Hand-over after the visit to a distributor of model aircraft. It packs ready-to-fly racing sets for club shops and adds its own hand radio and video goggles.

It wants an FPV racing quadcopter in the 280 mm class (motor to motor across the diagonal), 2,000 a year. Pilots fly it from the picture of a nose camera. They crash often, and the shops repair what breaks with drivers and a soldering iron, so one broken corner mustn't cost a whole frame.

**Performance**
- 4.5 N of thrust from each rotor on an 11.1 V pack, and lift of at least three times the take-off weight.
- Take-off mass 600 g at most, pack included.
- Three-minute heats, with full throttle in bursts of up to 10 s.
- At full throttle no motor may rise more than 1 mm against the middle of the frame, or the picture and the steering suffer.
- Hard landings of 10 g in dry, dusty grass.
- Camera view adjustable from level to at least 20° up.

**It must fit**
- The set's case: 420 × 380 × 110 mm inside, propellers on.
- The distributor's pack: 72 × 34 × 22 mm, 1,300 mAh, 115 g, XT60 plug. It is changed between heats without tools and needs guarding on both sides.
- Its approved radio modules, unaltered: video transmitter 38 × 25 × 9 mm with M2 holes on 19 × 32 mm, and receiver 21 × 15 × 3.8 mm.
- Its camera: case 22 mm square and 10 mm deep, M2 threads in the sides.
- Club spares: motors with the 16 × 19 mm M3 foot and a 5 mm, M5 propeller stem.

The shops want bright covers that show up in grass.

Price aim: €230 ex works without the pack. We are a small machining and routing shop. We stock no carbon-fibre plate, and there is no money for large moulds.

## Design

Places are given as x to the aircraft's left, y aft and z up from the floor, in mm.

**What full throttle and a bad landing ask**

1. **Lift.** I allow 530 g at take-off, which weighs 5.2 N. Four rotors at 4.5 N give 18 N, 3.5 times that. A hover needs 1.3 N a rotor.
2. **Landing.** 0.53 kg at 10 g is 52 N. It may arrive on all four feet or on the tail alone.

**Rotors and arms**

3. **Rotor places.** The motors stand at x ±107, y −92.5 and x ±103, y 92.5, so the diagonal is 279.9 mm. Propellers of 152 mm leave 33 mm between front and rear discs. Propellers of 178 mm would still fit the case, but leave 7 mm there and load the motors more.
4. **Two arm plates, not one X.** A one-piece X needs a blank of 243 × 214 mm, 520 cm². Separate front and rear arms need 243 × 52 and 235 × 96 mm, about 352 cm². A crash then costs one arm. A long deck joins them.
5. **Arm thickness.** Carbon plate is out, so the arms are glass-cloth phenolic laminate. The rear motor is the worst case, 70 mm beyond its last spacer. With a mean width of 16 mm, 4 mm thickness and 15 GPa, it rises 4.5 × 70³ / (3 × 15,000 × 85) = 0.40 mm. A 3 mm arm gives 0.95 mm before the rest of the frame flexes, so it loses. Stress at the spacer, less its counterbore, is 4.5 × 70 / 40 = 8 MPa; stiffness decides.
6. **Braces.** 1.5 mm laminate plates stand 6.5 mm above the arms on spacers. They tie the arms to the deck and roof over the 3.2 mm thick speed controllers. Slots let air through.
7. **Forward lean.** Each motor leans 5° forward, so a level frame already gets 18 × sin 5° = 1.6 N of forward push. An angled seat cut in the arm would need thicker plate all over. A milled aluminium wedge does it, with one pattern for all four tips. A dowel stops it being fitted backwards.

**A motor that takes club spares**

8. **Build, not buy whole.** We turn the bases, bells, flux rings and shafts. Stators and magnets come as a 2204 set. The foot and stem follow the club pattern.
9. **Torque.** Full thrust takes about 9 A; at 6.2 mN m an ampere that is 0.056 N m. The motor is rated 0.05 N m and peaks at 0.07 N m, so full throttle is for bursts, as the heats ask. The 12 A controllers have a third in hand.
10. **Thrust path.** Bell, 3 mm shaft, E-clip, shim, lower 683 bearing, then a shoulder in the base. The bearings are shielded against dust.
11. **Propeller nuts.** Clockwise rotors have left-hand threads and the others right-hand, so drag tightens the nuts.

**Body, pack and covers**

12. **Pack inside.** Slung below, the pack and strap need 23.5 mm under the deck, where arms and feet leave 14 mm. On top it takes the knocks. I put it between two upright side plates 35 mm apart, 1 mm more than its width. It slides in from the tail on a tray sloped 15°, under a 20 mm strap.
13. **Side plates, roof, tray and camera plate.** All are 1.5 mm laminate. Tabs locate the cross plates; aluminium bars and screws hold them.
14. **Deck.** A 1.6 mm FR4 board is both the frame's spine and the power distribution, which saves a plate and a wiring loom. Full throttle draws 4 × 9 = 36 A; its copper is laid out for 48 A.
15. **Covers.** Injection moulds for three covers don't suit the price aim at 2,000 a year. Red polycarbonate, formed to 0.7 mm, needs one simple tool a cover and gives under a knock. The nose is formed along a leaning direction, with 2.6° of draft on its sides.
16. **Camera.** A bent aluminium bracket lets it tilt from 0 to 25°. Its slots are the stops.
17. **Antenna.** Upright, it reaches 92.7 + 83.5 = 176 mm. A hinged dipole folds aft, and the transmitter's top at 98.5 mm is then the highest point.
18. **Power socket.** The XT60 socket hangs to 5.8 mm above the floor. A laminate skid just ahead of it reaches down to 4.5 mm. When the feet sink in or give in a level landing, it touches before the socket. More than about 3° nose-up, the end of the pack's plug is lower. It is also pulled between the rear discs, 206 − 152 = 54 mm apart. The socket must move up to the tail on short leads, above the blades; how they are held clear of blades and pack has to be worked out. The skid then has nothing to guard and goes.

**Making**

- Laminate plates: routed from sheet.
- Wedges: milled. Motor bases: turned, then milled.
- Spacers, posts and nuts: turned. Bars: sawn, drilled and tapped.
- Propellers: moulded in PA6. At 8,000 a year, two small moulds pay.
- Covers: thermoformed and trimmed. Feet: die-cut foam.
- Camera bracket: cut and bent from sheet. Deck and flight controller: circuit boards.
- Bought: speed controllers, bearings, camera, radio modules, antenna, pack, connectors and screws.

**Wires**

- Phase leads are soldered and sleeved on the open arm. Supply and throttle wires go to pads on the deck.
- A twelve-way plugged harness joins the deck to the flight controller, with a loop under the tray. Its 32 mm board passes between the side plates.
- Camera, transmitter and receiver have plugs. The receiver's four-way plug fits none of the three-way sockets.

**Assembly and service**

1. Build the rotors. Press in the upper bearing, bond the stator, fit the rotor, then add the lower bearing, shim and clip. No press force passes through the balls.
2. Tape the controllers to the arms. Screw the motors to their wedges and the wedges to the arms, with two washers under each wedge screw's head, and solder the phase leads.
3. Build the body on its right side plate, plug in the leads, and close the left side.
4. Join the deck and arms. Solder the controllers to the deck before the braces cover the pads.
5. Plug in the harness, fit the body and feet, then the pack and strap.
6. Fit the covers, antenna, propellers and nuts.

To change a pack, unplug it, free the strap at the tail and slide it out. An arm comes off with screw and nut drivers and an iron, after the body.

**Check against the brief**

The model below still has the skid and lacks the raised power socket, which holds up its release.

- Motor diagonal: met, 279.9 mm.
- Take-off mass: estimated at 530 g; to be tested.
- Case: met, 366 × 336 × 98.5 mm with the antenna folded.
- 4.5 N a rotor and three times the weight: 3.5 times by calculation; to be tested.
- Heats: with a fifth left in the pack to spare its cells, 0.8 × 1.3 Ah over three minutes allows a 21 A average, against 36 A flat out; to be tested, with motor heat.
- Motor rise: 0.40 mm in the rear arm, an estimated 0.5 to 0.7 mm with the frame; to be tested.
- 10 g landing in dusty grass: missed while the socket hangs low (18); to be tested once it is raised.
- Camera tilt: met, 25°.
- Pack: met; 34 mm wide between plates 35 mm apart, guarded on both sides and changed without tools. The antenna must be up, as folded flat it blocks the way out.
- Radio modules and camera: met, unaltered. The transmitter is screwed down through its own holes on 19 × 32 mm, the 21 × 15 × 3.8 mm receiver is stuck under the roof, and the 22 mm camera case is held by its M2 side threads.
- Motor spares: foot and stem match. With its head straight on the arm, a wedge screw would end up to 0.35 mm above the motor's seat at the front, and 0.04 mm at the rear, in a window of our own base. A spare without a window there would rest on it, so all wedge screws have two 0.5 mm washers under their heads. The tips lie at least 1 − 0.35 = 0.65 mm below the seat, enough for a screw 0.29 mm overlong in a thin plate, with 8 − 4 − 1 = 3 mm still in the wedge; to be tested.
- Repair: met. An arm changes with drivers and an iron. Its feet and controllers are stuck on, and each front foot partly covers the head of an outer spacer's screw. So we supply spare arms with the outer spacers screwed on, the feet, and at the rear the skid, already bonded and tape laid for the controllers, which costs us some labour.
- Bright covers: met; all three are red.
- Price: not costed; parts and labour have to be added up against the €230 before release. The routed plates, the deck as wiring, the single wedge pattern and the formed covers serve it.

**Trade-offs I accept**

- The centre of mass lies about 8 mm ahead of the thrust line, so the front pair carries 0.5 + 8/185 = 54% in a hover.
- The antenna's heel hangs low over the pack, so a taller one won't pass.
- The pack's plug is the only isolator, hence its move above the blades (18).
- A 36 mm flight controller can't pass between the side plates.

design.py (build123d, millimetres) builds the pieces and their assembly, and ends with product, the parts list, where each made piece names the folder of its shop programs. Its other words: bodies: what moves as one, the first standing still; joins: how the copies of a body hold; joints: a tree, each at 0 in the pose drawn; holds_by: the pair that keeps a setting, or hand, or load; stops: copies that meet at the end of a range; cables: drawn only; order: each copy with the way it comes from, and how far; show: about six seconds of the product at work; yearly: how many are made in a year; spec: the ratings, loads, sizes and flows of such a product; drives: what moves each axis; tools: tool points with their payload; balances: it walks, flies, swims or balances. Part 1 of 2:

FILE: design.py
"""280 mm FPV racing quadcopter. x to the aircraft's left, y aft, z up from the floor."""
import math
from functools import cache

from build123d import *


# ---- Screw holes
M2_CLEAR, M25_CLEAR, M3_CLEAR = 2.2, 2.7, 3.2
M2, M25, M3, M5 = 2, 2.5, 3, 5
BREAK = 0.3  # lead-in on bores, spigots and shaft ends

FOOT_L, FOOT_W, FOOT_H, FOOT_R = 35, 14, 10, 6
FRONT_FOOT, REAR_FOOT = (74, -80, -22), (67, 60, 38)  # x, y, heading
ARM_T = 4
DECK_T, PLATE_T = 1.6, 1.5
ARM_TOP = FOOT_H + ARM_T
DECK_TOP = ARM_TOP + DECK_T
BRACE_GAP = 6.5
BRACE_Z = ARM_TOP + BRACE_GAP
BRACE_TOP = BRACE_Z + PLATE_T
FRONT_X, REAR_X, MOTOR_Y = 107, 103, 92.5
PAD_R, PAD_CORNER, PAD_HOLE = 14, 9, 8  # the octagonal motor pad at each arm tip
FRONT_SCREW_ANGLE, REAR_SCREW_ANGLE = 123, 30  # the line of a wedge's two screws; with two washers under the head, the tip ends below the motor's seat even at the thin front
FRONT_INNER, FRONT_OUTER = [(15, -75), (15, -59)], (59, -70)  # spacers
REAR_INNER, REAR_OUTER = (16.5, 15), (51.5, 45)
POST = (15, 36)
FRONT_TIE, REAR_TIE, TIE_D = (52, -68), (45, 48), 4  # a hole in each arm, where a tie can hold the motor's leads
HEAD_ROOM_D, HEAD_ROOM = 5, 1.5  # a button head lies sunk in the arm under each outer spacer
NOTCH_X, NOTCH_Y = 9.5, 30  # the rear arm's notch takes the XT60 socket and its skid
# Outlines are corners (x, y, radius); a symmetric one gives its +x half.
FRONT_ARM_LEAD = [(7, -73, 4), (11, -79.5, 3), (19, -79.5, 3), (24, -74, 5), (42, -74.5, 30), (56, -80, 30), (91, -94.5, 10)]
FRONT_ARM_TRAIL = [(94, -77, 20), (70, -62.5, 30), (52, -55, 30)]
REAR_ARM_LEAD = [(19, 10.5, 5), (38, 24.5, 2), (39, 29, 2), (57, 39.5, 10), (68, 53, 30), (92, 73, 20)]
REAR_ARM_TRAIL = [(86, 86, 20), (48, 59, 30), (24, 44, 10), (NOTCH_X, 41, 3), (NOTCH_X, NOTCH_Y, 2)]
FRONT_BRACE = [(7, -72.5, 4), (11.5, -78.5, 2.5), (17.5, -78.5, 2.5), (21, -73.5, 4), (52, -73.5, 10), (63.5, -75, 3), (62, -61, 4), (52, -55, 10)]
FRONT_SLOTS, FRONT_SLOT_ROWS = (28.5, 44.5), (-61, -67)
REAR_BRACE = [(11.5, 14, 3), (17, 10, 3), (36.5, 23.5, 2), (37.5, 27.5, 2), (56.5, 42, 3), (49, 57, 4), (21.5, 39.5, 4)]
REAR_SLOTS, REAR_SLOT_ANGLE = [(28, 28), (41, 37.5), (29, 37), (42, 46.5)], 36
SLOT_L, SLOT_W = 13, 3
DECK = [(17, -91, 2), (17, -82, 2), (20, -79, 2), (20, 42, 3)]
SPACER_D = 4
BAR, BAR_SCREW_X, BAR_TAP = 5, 8.5, 5.3  # the square nose bar
BAR_Y, BAR_Z = -88, DECK_TOP + BAR / 2
POST_AF, POST_WAIST, POST_FOOT, POST_HEAD, POST_TAP = 5, 4, 12, 10.5, 6
POST_L, POST_SCREW_Z = 42.5, 55.4  # a flat of the head lies on the side plate and is screwed to it
SKID_Z, SKID_FOOT, SKID_W, SKID_HEAD = 4.5, 17, 27, 15  # ahead of the XT60 socket and lower than it: it meets the ground first

# ---- Body: side plate corners and screw places are (y, z)
BAY = 17.5  # half the room between the side plates
SIDE_X = BAY + PLATE_T
SIDE_PLATE = [(-92, 14.3, 2.5), (-92, 34.5, 6), (-78.5, 55.5, 4), (-58, 71, 6), (-42, 77.5, 6), (-33, 88.5, 3), (3, 88.5, 12), (66, 68.5, 2), (67, 64, 2),
              (56.5, 57.5, 2), (56.5, 52, 2), (52.5, 49.5, 2), (49.5, 49.5, 2), (44, 47, 2), (40, 48.5, 1.5), (40, 51.8, 1.5), (14, 51.8, 10), (-31, 38, 10),
              (-50, 28, 6), (-67.5, 28, 10), (-74, 22.7, 2), (-78.3, 22.7, 1.2), (-78.3, 19, 3), (-84, 14.3, 2.5)]
SIDE_WINDOW = [(-31, 81.5, 2), (-12, 81.5, 1.5), (-22, 69.5, 3), (-36, 74.5, 2)]
FRAME_SCREWS = [(-35, 81), (-56.5, 68)]
NOSE_UPPER, NOSE_LOWER = (-75.3, 52.9), (-82, 23.9)
SHELL_TOP, FRONT_MOUNT = (3.5, 80.5), (-42.7, 53.7)
CROSS_PLACES = [*FRAME_SCREWS, FRONT_MOUNT]
CROSS_D, CROSS_TAP = 4.5, 6  # the spacers between the side plates
# Tray, roof and camera plate are each screwed to bars that the side plates are screwed to; their tabs only locate them
TAB_PLAY, RELIEF_R = 0.2, 1.1
SINK_D = 3.8  # DIN 965 M2
INSERT_HOLE, INSERT_D, INSERT_L, INSERT_HEAD_D, INSERT_HEAD = 4, 4.06, 3.5, 5.5, 0.5  # a knurled insert takes each lower screw of the nose shell, which is clamped on its head
ROOF_Z, ROOF_FROM, ROOF_TO, ROOF_TABS, ROOF_TAB = 85.3, -34, 14.5, (-27.5, -6), 7
LEAD_NOTCH_W, LEAD_NOTCH_TO = 8, -29.5  # open to the roof's front edge, for the transmitter's lead
ROOF_BAR_FROM, ROOF_BAR_TO, ROOF_BAR_UNDER = -2.3, 4.7, 2.3  # about its end screws; its underside slopes with the tray
TRAY_Z, TRAY_SLOPE, TRAY_FROM, TRAY_TO, TRAY_TABS, TRAY_TAB = 49.5, 15, -73, 48.5, (-26, 25), 6  # the pack's tray
TRAY_BARS, TRAY_WINDOWS, TRAY_WINDOW = (-56, 44), (-12, 12), (18, 16)
CAMERA_PLATE_Y, CAMERA_PLATE_FROM, CAMERA_PLATE_TO, CAMERA_TAB_Z, CAMERA_TAB = NOSE_UPPER[0] - BAR / 2, 33.5, 56.5, 41.5, 7
TRAY = Location((0, 0, TRAY_Z), (TRAY_SLOPE, 0, 0))
TRAY_FRONT, REAR_MOUNT = (tuple((TRAY * Pos(0, y, -BAR / 2)).position)[1:] for y in TRAY_BARS)
SHELL_MOUNTS = [FRONT_MOUNT, REAR_MOUNT]

# ---- Shells
SHELL_T = 0.7  # the shells give way to a knock: a side shell's ear and tail meet the side plate after 2 and 4 mm
SHELL_X = SIDE_X + SHELL_T
MOUNT_AF, MOUNT_L, MOUNT_STUD, MOUNT_RUN_OUT, MOUNT_TAP = 4.5, 6, 6, 0.9, 4
DIMPLE_D, DIMPLE = 5.8, 0.5
BULGE_X = SHELL_X + MOUNT_L + DIMPLE
# Nose rows: y, crown z, half width and z of the top band's edge, z of the shoulder crease
NOSE_ROWS = [(-114, 46.5, 15, 41, 34.5), (-102, 59, 14.5, 54, 42.5), (-90, 69.5, 13.5, 64.5, 50.5), (-78, 77, 12.5, 72.5, 58.5),
             (-66, 83.5, 11.5, 79, 66.5), (-54, 88.5, 11, 84.5, 74), (-42, 92.5, 10.5, 88.5, 79.5), (-30, 94.8, 10, 91, 83), (-18, 96, 10, 92, 84.5)]
NOSE_CREASE_R, NOSE_CHEEK_R = 5, 2.2
CHEEK_AT, CHEEK_SWEEP, CHEEK_LEAN = (20, -95, 27), 36, 10  # a corner of the cheek and its two angles
NOSE_TRIM = [(-31, 97.5, 0), (-33.5, 88, 10), (-42, 79.5, 4), (-58, 72, 6), (-76, 41.5, 8), (-72, 30.5, 12), (-74, 23.5, 6), (-81.5, 18.5, 6), (-89, 22, 10), (-118, 43, 0), (-118, 97.5, 0)]
NOSE_PULL, NOSE_DRAFT, NOSE_SEAT = 55, 2.6, 96.2  # the lean of the forming direction, the draft of the sides, and the height along it at which they meet the side plates
NOTCH_W, NOTCH_R, NOTCH_TOP = 18, 7, (-101.5, 59)
SIDE_SECTION = [(SHELL_X, 96.5, 0), (SHELL_X, 77.5, 3), (BULGE_X, 68.5, 4), (BULGE_X, 32.5, 4), (13, 16.5, 0)]  # (x, z)
SIDE_TRIM = [(4.5, 89, 8), (-41.5, 69.5, 6), (-68.5, 26, 2), (-39.5, 25.5, 4), (-31, 38, 4), (14, 52.2, 10), (46, 52.2, 6), (69, 66.5, 2.5), (68, 71, 2.5)]
SIDE_LIP = [(-50, 13.5, 0), (-32.3, 40.2, 12), (13.6, 54.5, 14), (45.5, 54.5, 6), (82, 77.5, 0)]  # where the lower edge turns in
LIP_ANGLE = 40

# ---- Motor, from its mounting face
TILT, THRUST = 5, 4.5  # degrees forward; newtons a rotor at full throttle
WEDGE_D, WEDGE_H, WEDGE_FLOOR, WEDGE_BORE, WEDGE_SINK = 28.5, 4.5, 1.8, 8.7, 6
SCALLOPS, SCALLOP_R, SCALLOP_DEPTH = 12, 2.2, 1.2
WEDGE_SCREW_R, WEDGE_SCREW_ANGLES = 10.5, [turn + a for turn in (0, 180) for a in (REAR_SCREW_ANGLE, 180 - FRONT_SCREW_ANGLE, FRONT_SCREW_ANGLE, 180 - REAR_SCREW_ANGLE)]  # one wedge suits all four arm tips
PIN_R, PIN_ANGLE, PIN_D, PIN_SEAT_D, PIN_L, PIN_OUT = 7, 45, 2.5, 2.48, 6, 2.5  # a dowel lets it sit on the arm only leaning forward
MOTOR_HOLES = [(9.5, 0), (0, 8), (-9.5, 0), (0, -8)]  # the 16 x 19 mm M3 cross of 22 mm motors
MOTOR_D, MOTOR_H = 27.9, 16.7
BASE_H, BASE_FLOOR, BASE_RIM_D, BASE_EDGE = 5, 3.2, 25.4, 0.6
SPIGOT_D, SPIGOT_H = 8.5, 0.6
VENT_W, VENT_H, VENT_FROM = 8, 3.4, 6
STATOR_D, STATOR_H, STATOR_Z, STATOR_BORE, GLUE_PLAY = 22, 4, 5.7, 9, 0.04
TEETH, TOOTH_W, SHOE_T, SHOE_GAP, YOKE_D, COIL_OVER = 12, 1.8, 0.8, 1.2, 11.6, 1.2
TUBE_TOP, SHOULDER_D, TUBE_BORE = STATOR_Z + STATOR_H, 11, 6
BEARING_D, BEARING_W, RACE_D, SHAFT_D = 7, 3, 4.3, 3  # bearing 683
BEARING_SEAT_D = BEARING_D - 0.01  # N7; each ring lies between its shoulder and the bell or the clip
BEARING_Z = (-SPIGOT_H, TUBE_TOP - BEARING_W)
CLIP_T, GROOVE_D, GROOVE_W = 0.6, 2.3, 0.65  # DIN 6799 2.3
SHIM_T, END_PLAY = 0.2, 0.1  # the shim is picked from 0.1 to 0.3 to leave this play; the magnets, set high, pull the bell down on the upper bearing
CLIP_TOP = BEARING_Z[0] - END_PLAY - SHIM_T
SHAFT_FROM, SHAFT_TO, SHAFT_LEAD = -2.8, 16, 0.6
RING_Z, RING_TOP, RING_BORE = 5.3, 12.3, 25.9
MAGNETS, MAGNET_T, MAGNET_H, MAGNET_Z, MAGNET_ARC = 14, 1.6, 5, 5.5, 21
COMB_PLAY = 0.4  # degrees; a comb under the bell's spigot spaces the magnets and stops them
BELL_UNDER, BELL_RIM, BELL_SEAT_D, BELL_HUB_D, BELL_BOSS_D, BELL_BOSS_H = 11.3, 12.8, 11, 7, 4.2, 0.5
SHAFT_SEAT_D = 2.98  # the shaft is pressed home against the seat's flat floor
SPOKES, WINDOW_ARC, WINDOW_IN, WINDOW_OUT, WINDOW_R = 6, 44, 5, 12.1, 1.6
SET_SCREW_Z, SET_SCREW_L = 14.3, 3
STEM_L, STEM_THREAD, STEM_RELIEF_D, STEM_RELIEF_W = 12.5, 6.5, 3.9, 1.2  # the 5 mm, M5 propeller stem of 22 mm motors

# ---- Propeller, 6 x 4 inch, and its nut
HUB_D, HUB_H, HUB_BORE, HUB_DRAFT = 13, 6.5, 5.1, 1
HUB_POCKETS, POCKET_W, POCKET_ARC, POCKET_DEPTH = 4, 1.4, 56, 4.8  # cored from below, with a rib behind each blade
# Blade rows: radius, y and z of the leading edge, chord, angle, thickness
BLADE_ROWS = [(4, 3.6, 5, 8, 27, 2.6), (12, 4.8, 5.3, 11, 29, 2.1), (21, 6, 5.5, 15, 26.5, 1.7), (32, 6.8, 5.6, 17.3, 22.5, 1.4), (44, 6.5, 5.6, 16.8, 19, 1.3),
              (56, 5.3, 5.7, 14, 16, 1.2), (66, 4, 5.8, 10.5, 14, 1.1), (73, 2.4, 5.8, 6.5, 12.5, 1.1), (76, 0.8, 5.8, 2.8, 12, 1)]
BLADE_EDGE = 0.65  # a land that the melt fills
NUT_AF, NUT_HEX, NUT_D, NUT_H, NUT_TIP_R, NUT_TAP = 9, 2.3, 8.8, 11, 2.3, 6.7
NUT_FLANK = 60  # the flank's arc meets the tip's at this angle from the axis
# Rotors: name, x, y, heading of the blades, heading of the leads, line of the wedge's screws
ROTORS = [("front left rotor", FRONT_X, -MOTOR_Y, 45, 135, FRONT_SCREW_ANGLE), ("front right rotor", -FRONT_X, -MOTOR_Y, 137, 45, -FRONT_SCREW_ANGLE),
          ("rear right rotor", -REAR_X, MOTOR_Y, 39, 315, -REAR_SCREW_ANGLE), ("rear left rotor", REAR_X, MOTOR_Y, 141, 225, REAR_SCREW_ANGLE)]

# ---- Camera, transmitter and antenna
CAMERA_AT, CAMERA_W, CAMERA_L, CAMERA_TILT = (0, -91, 42.5), 22, 10, 25
LENS_D, LENS_REACH, GLASS_D = 14, 18.5, 9
HOLDER_W, HOLDER_T, EAR_PITCH, EAR_D = 16, 2.5, 20, 4  # the M12 lens holder
BRACKET_T, BRACKET_R, BRACKET_DOWN, BRACKET_UP, BRACKET_NOSE = 1, 1, 4.5, 6, 4.5
BRACKET_BACK = CAMERA_PLATE_Y - PLATE_T - CAMERA_AT[1]
BRACKET_SCREW_X, CLAMP_R = 7.5, 5.5
CAMERA_PORT_Y = 1.5  # a 3-way JST SH socket in the case's top
VTX_Y, VTX_Z, VTX_W, VTX_L, VTX_H, VTX_FOOT_D = -10, 89.5, 25, 38, 9, 4.5
VTX_POST, VTX_POST_EDGE, VTX_WAIST, VTX_STEP, VTX_STEP_AT, VTX_SEAM_Z, VTX_SEAM = 6, 1.2, (2, 1.5), 0.8, 14.5, 4.8, 0.25
VTX_HOLES = [(x, y) for x in (-9.5, 9.5) for y in (-16, 16)]
VTX_SOCKET, VTX_PINS, VTX_PIN_PITCH = (13.5, 4, 3.6), 7, 1.25
VTX_SOCKET_Z, VTX_SOCKET_EAR, VTX_CAVITY, VTX_PLUG_OUT = 6, 1, (10.5, 3, 2.4), 0.8
SMA_X, SMA_Z, SMA_D, SMA_L, SMA_PITCH = 2.5, 92.7, 6.35, 9, 0.706  # 1/4-36 coaxial thread
KNUCKLE_Y, ANTENNA_FROM, ANTENNA_LEAN, ANTENNA_L = 38.5, 12, 20, 83.5
TONGUE_W, KNUCKLE_PIN, FORK_L = 4.4, 1.6, 5.3

# ---- Electrics
ESC = (24, 12, 3.2)
FRONT_ESC, REAR_ESC = (37, -66, 0), (35.5, 39.5, 38)
FRONT_SPLICE, REAR_SPLICE, SPLICE_L, SPLICE_D = (76, -69.5, -27), (72, 66, 34), 8, 2.4  # the motor's leads are soldered to the controller's out on the open arm
FC_Y, FC_W, FC_T, FC_R, FC_PITCH, FC_LIFT = -56, 32, 1.2, 2, 25.5, 3  # the 25.5 mm M2 stack
FC_HOLES = [(x * FC_PITCH / 2, y * FC_PITCH / 2) for x in (-1, 1) for y in (-1, 1)]
HARNESS_LINES = ["M2", "M1", "BOOT", "USB-", "USB+", "GND", "+5V", "VAUX", "SENSE", "BUZZ", "M3", "M4"]  # from right to left
HARNESS_WAYS, HARNESS_Y, FC_HARNESS = len(HARNESS_LINES), -78, (0, -12.5, 180)  # JST SH sockets: x, y, heading
FC_PORTS = {"camera": (-13, -4.2, 90), "video": (-13, 4.2, 90), "radio": (13, 4.2, -90)}
VIDEO_LINES, RADIO_LINES = ["VAUX", "GND", "VIDEO"], ["+5V", "GND", "PPM", "TELEMETRY"]  # camera and transmitter share one pin order; the receiver's plug fits neither
USB_Y, BOOT_AT, BUZZER_AT = -24, (-15, -13), (0, -47)  # micro USB socket at the deck's right edge, boot button and buzzer: all in the open with the shells on
SH_DEPTH, SH_H, SH_MATED, SH_PLUG = 2.9, 4.25, 6.3, 5
PLUG_GRIP = 0.04  # a plug is held by its sprung contacts and ribs, drawn as this much oversize
ESC_PAD_X, FRONT_PAD_Y, REAR_PAD_Y, PAD_PITCH = 9, -67, 25, 3.2  # solder pads on the deck for plus, throttle and minus
RECEIVER, RECEIVER_Y = (15, 21, 3.8), -10.5
PACK, PACK_Y = (34, 72, 22), 1
STRAP_W, STRAP_T, STRAP_SLOT = 20, 1.5, 3
XT60_W, XT60_H, XT60_L, XT60_PITCH, XT60_DEPTH, XT60_GRIP = 15.5, 8.2, 18.2, 7.2, 7.5, 8  # Amass XT60PW-M; the keyed side, +x, is minus
XT60_PIN_Y, XT60_BACK, XT60_PIN_D, XT60_HOLE = 33.5, 1.85, 2.5, 2.7
XT60_TAB_PITCH, XT60_TAB_AFT, XT60_TAB, XT60_TAB_HOLE = 13.5, 6, (0.5, 1.5), 1.8  # two soldered tabs take the plug's pull
XT60_Y = XT60_PIN_Y - XT60_BACK

ON_FLOOR = (Align.CENTER, Align.CENTER, Align.MIN)
HANGING = (Align.CENTER, Align.CENTER, Align.MAX)


# ================================================================ Helpers
def polar(r, angle, about=(0, 0)):
    return about[0] + r * math.cos(math.radians(angle)), about[1] + r * math.sin(math.radians(angle))


def both(*points):
    """Each point and its twin on the other side."""
    return [(side * p[0], *p[1:]) for p in points for side in (1, -1)]


def whole(half):
    """A symmetric outline from its +x half."""
    return [*half, *[(-x, y, r) for x, y, r in reversed(half)]]


def outline(corners, plane=Plane.XY):
    """A sketch through corners (x, y, radius)."""
    with BuildSketch(plane) as sketch:
        Polygon(*[c[:2] for c in corners], align=None)
        for x, y, r in corners:
            if r:
                fillet(sketch.vertices().sort_by_distance((x, y, 0))[0], r)
    return sketch.sketch


def turned(profile):
    """The half section through points (r, z), to be revolved about z."""
    return outline([(r, z, 0) for r, z in profile], Plane.XZ)


def pad(centre, angles):
    """Corners of the octagonal motor pad."""
    return [(*polar(PAD_R / math.cos(math.pi / 8), a, centre), PAD_CORNER) for a in angles]


def wedge_screws(x, y, angle):
    return [polar(r, angle, (x, y)) for r in (WEDGE_SCREW_R, -WEDGE_SCREW_R)]


def sideways(x, *places):
    """At each (y, z), on the left and then on the right, with z pointing outward."""
    return [Location((side * x, y, z), (0, side * 90, 0)) for y, z in places for side in (1, -1)]


def tabbed(start, end, tabs, tab):
    """A plate that spans the bay, with tabs for both side plates and a cutter relief beside each."""
    with BuildSketch() as sketch:
        with Locations((0, (start + end) / 2)):
            Rectangle(2 * BAY, end - start)
        with Locations(*[(0, y) for y in tabs]):
            Rectangle(2 * SIDE_X, tab)
        with Locations(*both(*[(BAY, y + way * (tab / 2 + RELIEF_R)) for y in tabs for way in (-1, 1)])):
            Circle(RELIEF_R, mode=Mode.SUBTRACT)
    return sketch.sketch


# ================================================================ Chassis
def arm(half, motor, screw_angle, holes, outer, tie):
    with BuildPart() as part:
        extrude(outline(whole(half)), ARM_T, dir=(0, 0, 1))
        with Locations(*both(motor)):
            Hole(PAD_HOLE / 2)
        with Locations(*both(tie)):
            Hole(TIE_D / 2)
        with Locations(*both(*holes, *wedge_screws(*motor, screw_angle)), *[polar(PIN_R, PIN_ANGLE, tip) for tip in both(motor)]):
            Hole(M25_CLEAR / 2)
        with Locations(*[Location((x, y, 0), (180, 0, 0)) for x, y in both(outer)]):
            CounterBoreHole(M25_CLEAR / 2, HEAD_ROOM_D / 2, HEAD_ROOM)
    return part.part


def make_front_arm():
    motor = (FRONT_X, -MOTOR_Y)
    return arm([*FRONT_ARM_LEAD, *pad(motor, range(-135, 91, 45)), *FRONT_ARM_TRAIL], motor, FRONT_SCREW_ANGLE, FRONT_INNER, FRONT_OUTER, FRONT_TIE)


def make_rear_arm():
    motor = (REAR_X, MOTOR_Y)
    return arm([*REAR_ARM_LEAD, *pad(motor, range(-75, 151, 45)), *REAR_ARM_TRAIL], motor, REAR_SCREW_ANGLE, [REAR_INNER, POST], REAR_OUTER, REAR_TIE)


def make_front_brace():
    with BuildPart() as part:
        extrude(outline(whole(FRONT_BRACE)), PLATE_T, dir=(0, 0, 1))
        with BuildSketch():
            with Locations(*both(*[(x, y) for x in FRONT_SLOTS for y in FRONT_SLOT_ROWS])):
                SlotOverall(SLOT_L, SLOT_W)
        extrude(amount=PLATE_T, mode=Mode.SUBTRACT)
        with Locations(*both(*FRONT_INNER, FRONT_OUTER)):
            Hole(M25_CLEAR / 2)
    return part.part


def make_rear_brace():
    with BuildPart() as part:
        extrude(outline(REAR_BRACE), PLATE_T, dir=(0, 0, 1))
        with BuildSketch():
            with Locations(*REAR_SLOTS):
                SlotOverall(SLOT_L, SLOT_W, rotation=REAR_SLOT_ANGLE)
        extrude(amount=PLATE_T, mode=Mode.SUBTRACT)
        with Locations(REAR_INNER, REAR_OUTER):
            Hole(M25_CLEAR / 2)
    return part.part


DECK_HOLES = both((BAR_SCREW_X, BAR_Y), *FRONT_INNER, REAR_INNER, POST)
XT60_PINS, XT60_TABS = both((XT60_PITCH / 2, XT60_PIN_Y)), both((XT60_TAB_PITCH / 2, XT60_PIN_Y + XT60_TAB_AFT))


def make_deck():
    """The deck is the power distribution board."""
    with BuildPart() as part:
        extrude(outline(whole(DECK)), DECK_T, dir=(0, 0, 1))
        with Locations(*DECK_HOLES):
            Hole(M25_CLEAR / 2)
        with Locations(*XT60_PINS):
            Hole(XT60_HOLE / 2)
        with Locations(*XT60_TABS):
            Hole(XT60_TAB_HOLE / 2)
    return part.part


def make_skid():
    """Drawn flat: its y is the height. Its head is bonded in the rear arm's notch, and its shoulders bear under the arm."""
    half = [(SKID_FOOT / 2, SKID_Z, 2), (SKID_W / 2, FOOT_H - 1.5, 1), (SKID_W / 2, FOOT_H, 0), (SKID_HEAD / 2, FOOT_H, 0), (SKID_HEAD / 2, ARM_TOP, BREAK)]
    with BuildPart() as part:
        extrude(outline(whole(half)), PLATE_T, dir=(0, 0, 1))
        with Locations(*both((SKID_HEAD / 2 + RELIEF_R, FOOT_H))):
            Hole(RELIEF_R)
    return part.part


def make_foot():
    with BuildPart() as part:
        with BuildSketch():
            RectangleRounded(FOOT_L, FOOT_W, FOOT_R)
        extrude(amount=FOOT_H)
    return part.part


def tube(outside, bore, length):
    with BuildPart() as part:
        Cylinder(outside / 2, length, align=ON_FLOOR)
        Hole(bore / 2)
    return part.part


def make_deck_spacer():
    return tube(SPACER_D, M25_CLEAR, BRACE_Z - DECK_TOP)


def make_arm_spacer():
    return tube(SPACER_D, M25, BRACE_GAP)


def tap_hole(thread, depth):
    """Half section of a blind tapped hole that runs up from z = 0, with its tap drill's run-on and point."""
    core, pitch = {M2: (1.6, 0.4), M25: (2.05, 0.45), M5: (4.2, 0.8)}[thread]
    floor = depth + 1.6 * pitch
    return [(0, floor + 0.3 * core), (core / 2, floor), (core / 2, depth), (thread / 2, depth), (thread / 2, 0)]


def tapped(thread, depth):
    with BuildPart() as hole:
        revolve(turned([*tap_hole(thread, depth), (0, 0)]), Axis.Z)
    return hole.part


def bar(section, screw, places):
    """A bar across the bay: tapped M2.5 in each end for the side plates, and upright at places (x, y) for the plate that it carries."""
    hole = tapped(M25, BAR_TAP)
    with BuildPart() as part:
        extrude(outline([(y, z, 0) for y, z in section], Plane.YZ), BAY, both=True)
        with Locations(*places):
            Hole(screw / 2)
        with Locations(Location((-BAY, 0, 0), (0, 90, 0)), Location((BAY, 0, 0), (0, -90, 0))):
            add(hole, mode=Mode.SUBTRACT)
    return part.part


SQUARE, BAR_HOLES = [(y * BAR / 2, z * BAR / 2) for y, z in ((-1, -1), (1, -1), (1, 1), (-1, 1))], both((BAR_SCREW_X, 0))
ROOF_BAR = [*[(y, y * math.tan(math.radians(TRAY_SLOPE)) - ROOF_BAR_UNDER) for y in (ROOF_BAR_FROM, ROOF_BAR_TO)], *[(y, ROOF_Z - SHELL_TOP[1]) for y in (ROOF_BAR_TO, ROOF_BAR_FROM)]]
ROOF_BAR_HOLES = [(x, VTX_Y + y - SHELL_TOP[0]) for x, y in VTX_HOLES if y > 0]


def make_nose_bar():
    return bar(SQUARE, M25, BAR_HOLES)


def make_cross_bar():
    return bar(SQUARE, M2, BAR_HOLES)


def make_roof_bar():
    """The transmitter's rear screws clamp the roof on it."""
    return bar(ROOF_BAR, M2, ROOF_BAR_HOLES)


POST_STEP = POST_AF / math.cos(math.pi / 6) / 2 - POST_WAIST / 2
POST_CUT = [(POST_WAIST / 2 + POST_STEP, POST_FOOT - POST_STEP / 2), (POST_WAIST / 2, POST_FOOT + POST_STEP),
            (POST_WAIST / 2, POST_L - POST_HEAD - POST_STEP), (POST_WAIST / 2 + POST_STEP, POST_L - POST_HEAD + POST_STEP / 2)]


def make_post():
    """Hexagon bar with a turned waist, tapped in its foot and across its head."""
    hole = tapped(M25, POST_TAP)
    with BuildPart() as part:
        with BuildSketch():
            RegularPolygon(POST_AF / 2, 6, major_radius=False)
        extrude(amount=POST_L)
        revolve(turned([(POST_AF, POST_CUT[0][1]), *POST_CUT, (POST_AF, POST_CUT[-1][1])]), Axis.Z, mode=Mode.SUBTRACT)
        add(hole, mode=Mode.SUBTRACT)
        with Locations(Location((0, 0, POST_SCREW_Z - DECK_TOP), (90, 0, 0))):
            Hole(M25 / 2)
    return part.part


def make_cross_spacer():
    hole = tapped(M25, CROSS_TAP)
    with BuildPart() as part:
        Cylinder(CROSS_D / 2, 2 * BAY, align=ON_FLOOR)
        with Locations(Location(), Location((0, 0, 2 * BAY), (180, 0, 0))):
            add(hole, mode=Mode.SUBTRACT)
    return part.part


def make_shell_mount():
    hole = tapped(M25, MOUNT_TAP)
    with BuildPart() as part:
        with BuildSketch():
            RegularPolygon(MOUNT_AF / 2, 6, major_radius=False)
        extrude(amount=MOUNT_L)
        Cylinder(M25 / 2, MOUNT_STUD, align=HANGING)
        chamfer(part.edges().sort_by(Axis.Z)[0], BREAK)
        with Locations(Location((0, 0, MOUNT_L), (180, 0, 0))):
            add(hole, mode=Mode.SUBTRACT)
    return part.part


# ================================================================ Body
def on_tray(x, y, z):
    return tuple((TRAY * Pos(x, y, z)).position)


def make_side_plate():
    """Drawn flat: its x is the aircraft's y, and its y the height. The tray's tabs rest on the floors of their slots."""
    slots = [*[((y, ROOF_Z + PLATE_T / 2), ROOF_TAB, 0) for y in ROOF_TABS], *[(on_tray(0, y, (PLATE_T + TAB_PLAY) / 2)[1:], TRAY_TAB, TRAY_SLOPE) for y in TRAY_TABS],
             ((CAMERA_PLATE_Y - PLATE_T / 2, CAMERA_TAB_Z), CAMERA_TAB, 90)]
    with BuildPart() as part:
        extrude(outline(SIDE_PLATE), PLATE_T, dir=(0, 0, 1))
        extrude(outline(SIDE_WINDOW), PLATE_T, dir=(0, 0, 1), mode=Mode.SUBTRACT)
        with BuildSketch():
            for at, tab, angle in slots:
                with Locations(at):
                    SlotCenterToCenter(tab, PLATE_T + TAB_PLAY, rotation=angle)
        extrude(amount=PLATE_T, mode=Mode.SUBTRACT)
        with Locations(*CROSS_PLACES, NOSE_UPPER, SHELL_TOP, TRAY_FRONT, REAR_MOUNT, (BAR_Y, BAR_Z), (POST[1], POST_SCREW_Z)):
            Hole(M25_CLEAR / 2)
        with Locations(NOSE_LOWER):
            Hole(INSERT_HOLE / 2)
    return part.part


def make_roof():
    with BuildPart() as part:
        extrude(tabbed(ROOF_FROM, ROOF_TO, ROOF_TABS, ROOF_TAB), PLATE_T)
        with Locations(*[(x, VTX_Y + y) for x, y in VTX_HOLES]):
            Hole(M2_CLEAR / 2)
        with BuildSketch():
            with Locations((0, LEAD_NOTCH_TO)):
                RectangleRounded(LEAD_NOTCH_W, 10, 2, align=(Align.CENTER, Align.MAX))
        extrude(amount=PLATE_T, mode=Mode.SUBTRACT)
    return part.part


TRAY_SINKS, CAMERA_SINKS = both(*[(BAR_SCREW_X, y) for y in TRAY_BARS]), both((BAR_SCREW_X, NOSE_UPPER[1]))


def make_tray():
    with BuildPart() as part:
        extrude(tabbed(TRAY_FROM, TRAY_TO, TRAY_TABS, TRAY_TAB), PLATE_T)
        with BuildSketch():
            with Locations(*[(0, PACK_Y + way * (PACK[1] + STRAP_SLOT) / 2) for way in (-1, 1)]):
                SlotCenterToCenter(STRAP_W, STRAP_SLOT)
            with Locations(*[(0, y) for y in TRAY_WINDOWS]):
                RectangleRounded(*TRAY_WINDOW, 4)
        extrude(amount=PLATE_T, mode=Mode.SUBTRACT)
        with Locations(*[(x, FC_Y + y) for x, y in FC_HOLES]):
            Hole(M2_CLEAR / 2)
        with Locations(*[(x, y, PLATE_T) for x, y in TRAY_SINKS]):
            CounterSinkHole(M2_CLEAR / 2, SINK_D / 2, counter_sink_angle=90)
    return part.part


def make_camera_plate():
    """Drawn flat: its y is the height."""
    with BuildPart() as part:
        extrude(tabbed(CAMERA_PLATE_FROM, CAMERA_PLATE_TO, [CAMERA_TAB_Z], CAMERA_TAB), PLATE_T)
        with Locations(*both((BRACKET_SCREW_X, CAMERA_AT[2]))):
            Hole(M2_CLEAR / 2)
        with Locations(*[(x, y, PLATE_T) for x, y in CAMERA_SINKS]):
            CounterSinkHole(M2_CLEAR / 2, SINK_D / 2, counter_sink_angle=90)
    return part.part


# ================================================================ Shells
PULL = Vector(0, -math.sin(math.radians(NOSE_PULL)), math.cos(math.radians(NOSE_PULL)))
NOTCH_PLANE = Plane((0, *NOTCH_TOP), x_dir=(1, 0, 0), z_dir=PULL)


def nose_side(y, z):
    """The outer face of the nose shell's drafted side wall."""
    return SHELL_X + (NOSE_SEAT - PULL.dot(Vector(0, y, z))) * math.tan(math.radians(NOSE_DRAFT))


def nose_section(row, slope, inset):
    y, crown, band, edge, crease = row
    drop = inset * math.hypot(1, slope)
    side = [(band - 0.4 * inset, edge - drop), *[(nose_side(y, z) - inset, z) for z in (crease - 0.3 * drop, -60)]]
    with BuildSketch(Plane.XZ.offset(-y)) as sketch:
        with BuildLine():
            Polyline(*side, *[(-x, z) for x, z in reversed(side)])
            ThreePointArc((-side[0][0], side[0][1]), (0, crown - drop), side[0])
        make_face()
        fillet(sketch.vertices().filter_by(lambda v: v.Y > 0), NOSE_CREASE_R - inset)
    return sketch.sketch


@cache
def nose_body(inset):
    """The solid nose, so far inside the shell's outer face."""
    pairs = [(NOSE_ROWS[max(k - 1, 0)], NOSE_ROWS[min(k + 1, len(NOSE_ROWS) - 1)]) for k in range(len(NOSE_ROWS))]
    sections = [nose_section(row, (b[1] - a[1]) / (b[0] - a[0]), inset) for row, (a, b) in zip(NOSE_ROWS, pairs)]
    sweep, lean = math.tan(math.radians(CHEEK_SWEEP)), math.tan(math.radians(CHEEK_LEAN))
    cheeks = [Plane(at, z_dir=(math.copysign(sweep, at[0]), -1, -lean)).offset(-inset) for at in both(CHEEK_AT)]
    with BuildPart() as part:
        loft(sections)
        for cheek in cheeks:
            split(bisect_by=cheek, keep=Keep.BOTTOM)
        rims = [e for e in part.edges() if (e @ 0.5).Z > -59 and any(abs(c.to_local_coords(e @ 0.5).Z) < 0.001 for c in cheeks)]
        fillet(rims, NOSE_CHEEK_R - inset)
    return part.part


def make_nose_shell():
    outer, inner = nose_body(0), nose_body(SHELL_T)
    with BuildPart() as part:
        add(outer)
        add(inner, mode=Mode.SUBTRACT)
        extrude(outline(NOSE_TRIM, Plane.YZ), 2 * SHELL_X, both=True, mode=Mode.INTERSECT)
        with BuildSketch(NOTCH_PLANE):
            RectangleRounded(NOTCH_W, 50, NOTCH_R, align=(Align.CENTER, Align.MAX))
        extrude(amount=40, both=True, mode=Mode.SUBTRACT)
        with Locations(*[Location((0, y, z), (0, 90, 0)) for y, z in (NOSE_UPPER, NOSE_LOWER)]):
            Hole(M25_CLEAR / 2)
    return part.part


@cache
def side_body(inset):
    """The solid side fairing, so far inside the shell's outer face. It lies on its back: x is the aircraft's y, y the height."""
    section = outline([*[(z, x, r) for x, z, r in SIDE_SECTION], (SIDE_SECTION[-1][1], 0, 0), (SIDE_SECTION[0][1], 0, 0)], Plane.YZ)
    crown = outline([*SIDE_LIP, (82, 110, 0), (-90, 110, 0), (-90, SIDE_LIP[0][1], 0)], Plane.XY.offset(BULGE_X))
    slope = math.radians(LIP_ANGLE)
    lip = [Pos(0, 0, dz) * offset(crown, -dz / math.tan(slope) - inset / math.sin(slope)) for dz in (-9, 0.5)]
    section = offset(section, -inset) if inset else section
    with BuildPart() as part:
        extrude(section, 85, both=True)
        loft(lip, ruled=True, mode=Mode.INTERSECT)
        with Locations(*[(y, z, BULGE_X - DIMPLE - inset) for y, z in SHELL_MOUNTS]):
            Cone(DIMPLE_D / 2, DIMPLE_D / 2 + 4 * DIMPLE, 2 * DIMPLE, align=ON_FLOOR, mode=Mode.SUBTRACT)
    return part.part


@cache
def make_left_shell():
    outer, inner = side_body(0), side_body(SHELL_T)
    with BuildPart() as part:
        add(outer)
        add(inner, mode=Mode.SUBTRACT)
        extrude(outline(SIDE_TRIM), 2 * BULGE_X, dir=(0, 0, 1), mode=Mode.INTERSECT)
        with Locations(SHELL_TOP, *SHELL_MOUNTS):
            Hole(M25_CLEAR / 2)
    return part.part


def make_right_shell():
    left = make_left_shell()
    with BuildPart() as part:
        mirror(left, about=Plane.YZ)
    return part.part


# ================================================================ Motor
SEAT = Location((0, 0, WEDGE_H), (TILT, 0, 0))  # the motor's mounting face on its wedge


def wedge_outline():
    with BuildSketch() as sketch:
        Circle(WEDGE_D / 2)
        with PolarLocations(WEDGE_D / 2 + SCALLOP_R - SCALLOP_DEPTH, SCALLOPS, 180 / SCALLOPS):
            Circle(SCALLOP_R, mode=Mode.SUBTRACT)
    return sketch.sketch


def make_wedge():
    with BuildPart() as part:
        extrude(wedge_outline(), 2 * WEDGE_H)
        split(bisect_by=Plane(SEAT), keep=Keep.BOTTOM)
        with Locations(*[polar(WEDGE_SCREW_R, a) for a in WEDGE_SCREW_ANGLES]):
            Hole(M25 / 2)
        with Locations(polar(PIN_R, PIN_ANGLE)):
            Hole(PIN_SEAT_D / 2)
        with Locations(SEAT):
            Hole(WEDGE_BORE / 2)
        with Locations(*[SEAT * Pos(x, y, -WEDGE_FLOOR) for x, y in MOTOR_HOLES]):
            Hole(M3_CLEAR / 2)
            Cylinder(WEDGE_SINK / 2, 2 * WEDGE_H, align=HANGING, mode=Mode.SUBTRACT)
    return part.part


def make_dowel():
    with BuildPart() as part:
        Cylinder(PIN_D / 2, PIN_L, align=ON_FLOOR)
        chamfer(part.edges().filter_by(GeomType.CIRCLE), PIN_D / 10)
    return part.part


TUBE_R = (STATOR_BORE - GLUE_PLAY) / 2
BASE_OUTSIDE = [(SPIGOT_D / 2, -SPIGOT_H), (SPIGOT_D / 2, 0), (MOTOR_D / 2 - BASE_EDGE, 0), (MOTOR_D / 2, 3 * BASE_EDGE), (MOTOR_D / 2, BASE_H),
                (SHOULDER_D / 2, BASE_H), (SHOULDER_D / 2, STATOR_Z), (TUBE_R, STATOR_Z), (TUBE_R, TUBE_TOP)]


def make_motor_base():
    seat, lower = BEARING_SEAT_D / 2, BEARING_Z[0] + BEARING_W
    seats = [(seat, TUBE_TOP), (seat, BEARING_Z[1]), (TUBE_BORE / 2, BEARING_Z[1]), (TUBE_BORE / 2, lower), (seat, lower), (seat, -SPIGOT_H)]
    with BuildPart() as part:
        revolve(turned([*BASE_OUTSIDE, *seats]), Axis.Z)
        chamfer(part.edges().group_by(Axis.Z)[-1] + part.edges().group_by(Axis.Z)[0], BREAK)
        with BuildSketch(Plane.XY.offset(BASE_FLOOR)):
            Circle(BASE_RIM_D / 2)
            Circle(SHOULDER_D / 2, mode=Mode.SUBTRACT)
        extrude(amount=BASE_H, mode=Mode.SUBTRACT)
        with BuildSketch():
            with PolarLocations(VENT_FROM, 4, 45):
                SlotOverall(MOTOR_D, VENT_W, align=(Align.MIN, Align.CENTER))
        extrude(amount=VENT_H, mode=Mode.SUBTRACT)
        with Locations(*[(x, y, BASE_FLOOR) for x, y in MOTOR_HOLES]):
            Hole(M3 / 2, BASE_FLOOR)
    return part.part


def make_stator():
    with BuildPart() as part:
        with BuildSketch(Plane.XY.offset(STATOR_Z)):
            Circle(STATOR_D / 2)
            Circle(STATOR_D / 2 - SHOE_T, mode=Mode.SUBTRACT)
            with PolarLocations(STATOR_D / 2, TEETH, 180 / TEETH):
                Rectangle(4 * SHOE_T, SHOE_GAP, mode=Mode.SUBTRACT)
            with PolarLocations(0, TEETH):
                Rectangle(STATOR_D / 2 - SHOE_T / 2, TOOTH_W, align=(Align.MIN, Align.CENTER))
            Circle(YOKE_D / 2)
            Circle(STATOR_BORE / 2, mode=Mode.SUBTRACT)
        extrude(amount=STATOR_H)
    return part.part


LEAD_R, LEAD_Z, LEAD_D, LEAD_PITCH = 9.5, 1.7, 1.5, 1.6


def make_winding():
    """Twelve coils, the ring of their links, and the sleeved tail for the three leads, along +x."""
    middle, coil_from, coil_to = STATOR_Z + STATOR_H / 2, YOKE_D / 2 + 0.3, STATOR_D / 2 - SHOE_T - 0.3
    with BuildPart() as coil:
        for r, width in ((coil_from, 3), (coil_to, 4.6)):
            with BuildSketch(Plane.YZ.offset(r)):
                with Locations((0, middle)):
                    RectangleRounded(width, STATOR_H + 2 * COIL_OVER, 1.4)
        loft()
        with Locations((0, 0, middle)):
            Box(STATOR_D, TOOTH_W, STATOR_H, mode=Mode.SUBTRACT)
    with BuildPart() as part:
        with PolarLocations(0, TEETH):
            add(coil.part)
        with BuildSketch(Plane.XY.offset(STATOR_Z - COIL_OVER - 0.4)):
            Circle(coil_from + 1.6)
            Circle(coil_from + 0.4, mode=Mode.SUBTRACT)
        extrude(amount=1)
        with Locations((LEAD_R, 0, LEAD_Z - 0.9)):
            Box(2.4, 3.2 * LEAD_PITCH, 3.6, align=(Align.MAX, Align.CENTER, Align.MIN))
    return part.part


def make_flux_ring():
    with BuildPart() as part:
        with Locations((0, 0, RING_Z)):
            Cylinder(MOTOR_D / 2, RING_TOP - RING_Z, align=ON_FLOOR)
        Hole(RING_BORE / 2)
    return part.part


def make_magnet():
    back = RING_BORE / 2 - GLUE_PLAY / 2
    with BuildPart() as part:
        revolve(turned([(back - MAGNET_T, MAGNET_Z), (back, MAGNET_Z), (back, MAGNET_Z + MAGNET_H), (back - MAGNET_T, MAGNET_Z + MAGNET_H)]), Axis.Z, MAGNET_ARC)
    return part.part


STEM_TOP = MOTOR_H + STEM_L
RELIEF_TOP = STEM_TOP - STEM_THREAD
BELL_SPIGOT_R = (RING_BORE - GLUE_PLAY) / 2
BELL_BELOW = [(BELL_BOSS_D / 2, TUBE_TOP), (BELL_BOSS_D / 2, TUBE_TOP + BELL_BOSS_H), (BELL_HUB_D / 2, TUBE_TOP + BELL_BOSS_H), (BELL_HUB_D / 2, BELL_UNDER),
              (WINDOW_OUT, BELL_UNDER), (WINDOW_OUT, TUBE_TOP), (BELL_SPIGOT_R - 0.1, TUBE_TOP), (BELL_SPIGOT_R, TUBE_TOP + BREAK),
              (BELL_SPIGOT_R, RING_TOP), (MOTOR_D / 2, RING_TOP), (MOTOR_D / 2, BELL_RIM)]
BELL_ABOVE = [(WINDOW_OUT, BELL_RIM), (BELL_SEAT_D / 2, MOTOR_H), (M5 / 2, MOTOR_H), (M5 / 2, STEM_TOP - 0.5), (M5 / 2 - 0.5, STEM_TOP)]
COMB_GAP = [polar(r, way * (MAGNET_ARC + COMB_PLAY) / 2) for r, way in ((WINDOW_OUT - 1, -1), (MOTOR_D / 2, -1), (MOTOR_D / 2, 1), (WINDOW_OUT - 1, 1))]


def bell_window():
    with BuildSketch() as sketch:
        Circle(WINDOW_OUT)
        Circle(WINDOW_IN, mode=Mode.SUBTRACT)
        Polygon((0, 0), polar(MOTOR_D, -WINDOW_ARC / 2), polar(MOTOR_D, WINDOW_ARC / 2), align=None, mode=Mode.INTERSECT)
        fillet(sketch.vertices().filter_by(lambda v: abs(v.Y) > 0.1), WINDOW_R)
    return sketch.sketch


def make_bell():
    """The spoked top of the rotor with its propeller stem; the two hands differ only in the thread."""
    relief = [(M5 / 2, RELIEF_TOP - STEM_RELIEF_W), (STEM_RELIEF_D / 2, RELIEF_TOP - STEM_RELIEF_W), (STEM_RELIEF_D / 2, RELIEF_TOP), (M5 / 2, RELIEF_TOP)]
    seat = [(0, STEM_TOP), (0, SHAFT_TO), (SHAFT_SEAT_D / 2, SHAFT_TO), (SHAFT_SEAT_D / 2, TUBE_TOP + BREAK), (SHAFT_SEAT_D / 2 + BREAK, TUBE_TOP)]
    window = bell_window()
    with BuildPart() as part:
        revolve(turned([*BELL_BELOW, *BELL_ABOVE[:3], *relief, *BELL_ABOVE[3:], *seat]), Axis.Z)
        with BuildSketch():
            with PolarLocations(0, SPOKES):
                add(window)
        extrude(amount=STEM_TOP, mode=Mode.SUBTRACT)
        with BuildSketch():
            with PolarLocations(0, MAGNETS):
                Polygon(*COMB_GAP, align=None)
        extrude(amount=MAGNET_Z + MAGNET_H, mode=Mode.SUBTRACT)
        with Locations(Location((0, 0, SET_SCREW_Z), (0, 90, 0))):
            Cylinder(M25 / 2, WINDOW_IN + 1, align=ON_FLOOR, mode=Mode.SUBTRACT)
    return part.part


def make_shaft():
    with BuildPart() as part:
        r = SHAFT_D / 2
        revolve(turned([(0, SHAFT_FROM), (r - BREAK, SHAFT_FROM), (r, SHAFT_FROM + BREAK), (r, SHAFT_TO - SHAFT_LEAD), (r - BREAK, SHAFT_TO), (0, SHAFT_TO)]), Axis.Z)
        with BuildSketch(Plane.XY.offset(CLIP_TOP + GROOVE_W - CLIP_T)):
            Circle(SHAFT_D)
            Circle(GROOVE_D / 2, mode=Mode.SUBTRACT)
        extrude(amount=-GROOVE_W, mode=Mode.SUBTRACT)
    return part.part


def make_outer_race():
    return tube(BEARING_D, RACE_D + 0.3, BEARING_W)


def make_inner_race():
    return tube(RACE_D, SHAFT_D, BEARING_W)


def make_shim():
    return tube(RACE_D + 0.2, SHAFT_D + 0.1, SHIM_T)


def make_clip():
    with BuildPart() as part:
        with BuildSketch():
            Circle(3)
            Circle(GROOVE_D / 2, mode=Mode.SUBTRACT)
            Polygon((0, 0.97), (1.2, 0.97), (3.5, 1.5), (3.5, -1.5), (1.2, -0.97), (0, -0.97), align=None, mode=Mode.SUBTRACT)
        extrude(amount=CLIP_T)
    return part.part


# ================================================================ Propeller and nut
def on_chord(row, along, above=0):
    """A point of a blade section, so far from the leading edge in chords and so far above the chord line."""
    r, y, z, chord, angle, _ = row
    return Vector(r, y - along * chord * math.cos(math.radians(angle)), z - along * chord * math.sin(math.radians(angle)) + above)


def blade_section(row):
    camber = row[5] - BLADE_EDGE
    back = [on_chord(row, along, BLADE_EDGE / 2 + share * camber) for along, share in ((0, 0), (0.1, 0.55), (0.33, 0.85), (0.65, 0.62), (1, 0))]
    face = [on_chord(row, along, -BLADE_EDGE / 2 - share * camber) for along, share in ((1, 0), (0.6, 0.08), (0.2, 0.17), (0, 0))]
    with BuildLine() as edge:
        Spline(*back)
        Line(back[-1], face[0])
        Spline(*face)
        Line(face[-1], back[0])
    return Face(edge.wire())


def hub_pockets():
    with BuildLine():
        middle = CenterArc((0, 0), (HUB_D + HUB_BORE) / 4, -POCKET_ARC / 2, POCKET_ARC)
    with BuildPart() as pockets:
        with BuildSketch():
            with PolarLocations(0, HUB_POCKETS, 180 / HUB_POCKETS):
                SlotArc(middle, POCKET_W)
        extrude(amount=POCKET_DEPTH, taper=HUB_DRAFT)
    return pockets.part


@cache
def make_ccw_propeller():
    sections, pockets = [blade_section(row) for row in BLADE_ROWS], hub_pockets()
    taper = HUB_H / 2 * math.tan(math.radians(HUB_DRAFT))
    with BuildPart() as blade:
        loft(sections)
    with BuildPart() as part:
        revolve(turned([(HUB_BORE / 2, 0), (HUB_D / 2 - taper, 0), (HUB_D / 2, HUB_H / 2), (HUB_D / 2 - taper, HUB_H), (HUB_BORE / 2, HUB_H)]), Axis.Z)
        with PolarLocations(0, 2):
            add(blade.part)
        add(pockets, mode=Mode.SUBTRACT)
    return part.part


def make_cw_propeller():
    other = make_ccw_propeller()
    with BuildPart() as part:
        mirror(other, about=Plane.XZ)
    return part.part


def nut_dome():
    """The two arcs of the bullet, from its tip."""
    blend = polar(NUT_TIP_R, 90 - NUT_FLANK, (0, NUT_H - NUT_TIP_R))
    with BuildLine():
        tip = RadiusArc((0, NUT_H), blend, NUT_TIP_R)
        flank = TangentArc(blend, (NUT_D / 2, NUT_HEX + 0.5), tangent=tip % 1)
    return tip.edge(), flank.edge()

def make_nut():
    """Bullet nut; the two hands differ only in the thread."""
    hole, dome = tapped(M5, NUT_TAP), nut_dome()
    with BuildPart() as part:
        with BuildSketch():
            RegularPolygon(NUT_AF / 2, 6, major_radius=False)
        extrude(amount=NUT_HEX)
        with BuildSketch(Plane.XZ):
            with BuildLine():
                add(dome)
                Polyline(dome[1] @ 1, (NUT_D / 2, NUT_HEX), (0, NUT_HEX), (0, NUT_H))
            make_face()
        revolve(axis=Axis.Z)
        add(hole, mode=Mode.SUBTRACT)
    return part.part


# ================================================================ Camera, transmitter, antenna
CLAMP_AT = (0, CLAMP_R)  # (y, z) from the pivot
CAMERA_TAP = 3.5
CAMERA_PORT = Pos(0, CAMERA_PORT_Y, CAMERA_W / 2 - SH_H)


def make_camera():
    """About its pivot, looking along -y."""
    front, barrel = CAMERA_L / 2, [(7.5, 10), (6, 10), (6, 13), (LENS_D / 2, 13), (LENS_D / 2, LENS_REACH - 0.4), (LENS_D / 2 - 0.4, LENS_REACH), (5.6, LENS_REACH)]
    with BuildPart() as part:
        with BuildSketch(Plane.XZ):
            RectangleRounded(CAMERA_W, CAMERA_W, 2)
        extrude(amount=front, both=True)
        with BuildSketch(Plane.XZ.offset(front)):
            RectangleRounded(HOLDER_W, HOLDER_W, 2)
            SlotCenterToCenter(EAR_PITCH, EAR_D, rotation=90)
            with GridLocations(0, EAR_PITCH, 1, 2):
                Circle(0.8, mode=Mode.SUBTRACT)
        extrude(amount=HOLDER_T)
        with BuildSketch():
            Polygon(*[(r, -y) for r, y in [(0, front), (7.5, front), *barrel, (GLASS_D / 2, LENS_REACH - 1.5), (0, LENS_REACH - 1.5)]], align=None)
        revolve(axis=Axis.Y)
        with Locations(*[Location((side * CAMERA_W / 2, y, z), (0, side * 90, 0)) for side in (1, -1) for y, z in ((0, 0), CLAMP_AT)]):
            Hole(M2 / 2, CAMERA_TAP)
        with Locations(CAMERA_PORT * Pos(0, 0, SH_MATED - SH_PLUG)):
            Box(len(VIDEO_LINES) + 1, SH_DEPTH - 0.9, SH_PLUG, align=ON_FLOOR, mode=Mode.SUBTRACT)
    return part.part


def make_lens_glass():
    with BuildPart() as part:
        with BuildSketch():
            with BuildLine():
                RadiusArc((0, -LENS_REACH + 0.2), (GLASS_D / 2, -LENS_REACH + 1.5), -8.5)
                Polyline((GLASS_D / 2, -LENS_REACH + 1.5), (0, -LENS_REACH + 1.5), (0, -LENS_REACH + 0.2))
            make_face()
        revolve(axis=Axis.Y)
    return part.part


def bracket_leg():
    """A leg of the camera bracket, seen from the side about the pivot: x aft, y up."""
    leg = outline([(BRACKET_BACK, -BRACKET_DOWN, 0), (BRACKET_BACK, BRACKET_UP, 0), (BRACKET_BACK - 3, BRACKET_UP, 1), (4, CLAMP_R + 3.5, 2),
                   (-BRACKET_NOSE, CLAMP_R + 3.5, 3), (-BRACKET_NOSE, -BRACKET_DOWN, 4)])
    with BuildSketch() as sketch:
        add(leg)
        Circle(M2_CLEAR / 2, mode=Mode.SUBTRACT)
        with BuildLine():
            sweep = CenterArc((0, 0), CLAMP_R, 89, 2 - CAMERA_TILT)
        SlotArc(sweep, M2_CLEAR, mode=Mode.SUBTRACT)
    return sketch.sketch


def make_camera_bracket():
    half, leg = CAMERA_W / 2 + BRACKET_T, bracket_leg()
    with BuildPart() as part:
        extrude(Plane.YZ * leg, half, both=True)
        for inset, mode in ((0, Mode.INTERSECT), (BRACKET_T, Mode.SUBTRACT)):
            with BuildSketch():
                with Locations((0, BRACKET_BACK - inset)):
                    RectangleRounded(2 * (half - inset), 40, BRACKET_R + BRACKET_T - inset, align=(Align.CENTER, Align.MAX))
            extrude(amount=20, both=True, mode=mode)
        with Locations(*[Location((x, BRACKET_BACK, 0), (-90, 0, 0)) for x in (BRACKET_SCREW_X, -BRACKET_SCREW_X)]):
            Hole(M2_CLEAR / 2, BRACKET_T)
    return part.part


VTX_LIFT = VTX_Z - ROOF_Z - PLATE_T
VTX_SINK, VTX_SINK_D = 3.5, 4.2  # the case's screws go in from above
VTX_MOUTH = (VTX_WAIST[1] - VTX_L) / 2
FROM_MOUTH = (Align.CENTER, Align.MIN, Align.CENTER)


def transmitter_plan(inset):
    with BuildSketch() as post:
        Rectangle(VTX_POST - 2 * inset, VTX_POST - 2 * inset)
        chamfer(post.vertices(), VTX_POST_EDGE - inset / 2)
    with BuildSketch() as sketch:
        Rectangle(VTX_W - VTX_WAIST[0] - 2 * inset, VTX_L - VTX_WAIST[1] - 2 * inset)
        with Locations(*VTX_HOLES):
            add(post.sketch)
    return sketch.sketch


def make_transmitter():
    """The case, standing on z = 0 and on four feet under it: two halves with a seam, the lid stepped down aft."""
    plan, seam = transmitter_plan(0), Pos(0, 0, VTX_SEAM_Z) * (transmitter_plan(0) - transmitter_plan(VTX_SEAM))
    with BuildPart() as part:
        extrude(plan, VTX_H, dir=(0, 0, 1))
        extrude(seam, VTX_SEAM, dir=(0, 0, 1), mode=Mode.SUBTRACT)
        with Locations((0, VTX_STEP_AT - VTX_L / 2, VTX_H)):
            Box(VTX_W, VTX_L, VTX_STEP, align=(Align.CENTER, Align.MIN, Align.MAX), mode=Mode.SUBTRACT)
        with Locations(*VTX_HOLES):
            Cylinder(VTX_FOOT_D / 2, VTX_LIFT, align=HANGING)
        with Locations(*[(x, y, VTX_H) for x, y in VTX_HOLES]):
            CounterBoreHole(M2_CLEAR / 2, VTX_SINK_D / 2, VTX_SINK)
        with Locations((0, VTX_MOUTH, VTX_SOCKET_Z)):
            Box(VTX_SOCKET[0], 2 * VTX_SOCKET[1], VTX_SOCKET[2], mode=Mode.SUBTRACT)
    return part.part


def make_transmitter_socket():
    """Along +y from its mouth."""
    with BuildPart() as part:
        Box(*VTX_SOCKET, align=FROM_MOUTH)
        with Locations(*both((VTX_SOCKET[0] / 2, 0, VTX_SOCKET[2] / 2))):
            Box(2 * VTX_SOCKET_EAR, 2 * VTX_SOCKET[1], 2 * VTX_SOCKET_EAR, mode=Mode.SUBTRACT)
        Box(*VTX_CAVITY, align=FROM_MOUTH, mode=Mode.SUBTRACT)
        with Locations((0, VTX_SOCKET[1] / 2, 0)), GridLocations(VTX_PIN_PITCH, 0, VTX_PINS, 1):
            Box(0.3, VTX_CAVITY[1], 0.6)
    return part.part


def make_transmitter_plug():
    """About the socket's mouth. Supply, ground and video take three of its seven ways"""
    with BuildPart() as part:
        with Locations((0, -VTX_PLUG_OUT, 0)):
            Box(VTX_CAVITY[0] + PLUG_GRIP, VTX_CAVITY[1] + VTX_PLUG_OUT, VTX_CAVITY[2] + PLUG_GRIP, align=FROM_MOUTH)
        chamfer(part.edges().group_by(Axis.Y)[-1], BREAK)
        with GridLocations(VTX_PIN_PITCH, 0, VTX_PINS, 1):
            Box(0.6, 2 * VTX_SOCKET[1], 0.9, mode=Mode.SUBTRACT)
    return part.part


SMA_FROM = VTX_Y - VTX_MOUTH
SMA_GRIP = SMA_FROM + SMA_L - ANTENNA_FROM


def make_coax_jack():
    with BuildPart() as part:
        Cylinder(SMA_D / 2, SMA_L, align=ON_FLOOR)
        chamfer(part.edges().sort_by(Axis.Z)[-1], BREAK)
    return part.part


def make_antenna_base():
    """Along +z from the mouth of its nut."""
    knuckle = KNUCKLE_Y - ANTENNA_FROM
    end = knuckle - FORK_L - 1.5
    with BuildPart() as part:
        revolve(turned([(0, SMA_GRIP), (SMA_D / 2, SMA_GRIP), (SMA_D / 2, 0), (4.2, 0), (4.8, 0.8), (4.8, 7.4), (4, 8.2), (4.6, 8.8), (4.6, end), (0, end)]), Axis.Z)
        with PolarLocations(4.9, 18):
            Cylinder(0.4, 8, align=ON_FLOOR, mode=Mode.SUBTRACT)
        with BuildSketch(Plane.YZ):
            with Locations((0, knuckle - 4)):
                SlotCenterToCenter(8, 5.6, rotation=90)
        extrude(amount=TONGUE_W / 2, both=True)
        with Locations(Location((0, 0, knuckle), (0, 90, 0))):
            Cylinder(KNUCKLE_PIN / 2, 8.4)
    return part.part


def make_antenna():
    """Along +z from the knuckle."""
    tip, ring = 3.7, [(3.7, -0.3), (3.4, 0), (3.7, 0.3)]
    flank = [(0, -FORK_L), (4.4, -FORK_L), (4.4, 15.2), (4.2, 15.5), (4.4, 15.8), (3.9, 26), (3.6, 40), *[(r, at + z) for at in (73, 74.7) for r, z in ring], (tip, ANTENNA_L - tip)]
    with BuildPart() as part:
        with BuildSketch(Plane.XZ):
            with BuildLine():
                Polyline((0, ANTENNA_L), *flank)
                RadiusArc(flank[-1], (0, ANTENNA_L), -tip)
            make_face()
        revolve(axis=Axis.Z)
        with Locations((0, 0, 4.6)):
            Box(TONGUE_W, 12, 12, align=HANGING, mode=Mode.SUBTRACT)
        with Locations(Rot(0, 90, 0)):
            Hole(KNUCKLE_PIN / 2 + 0.02)
    return part.part
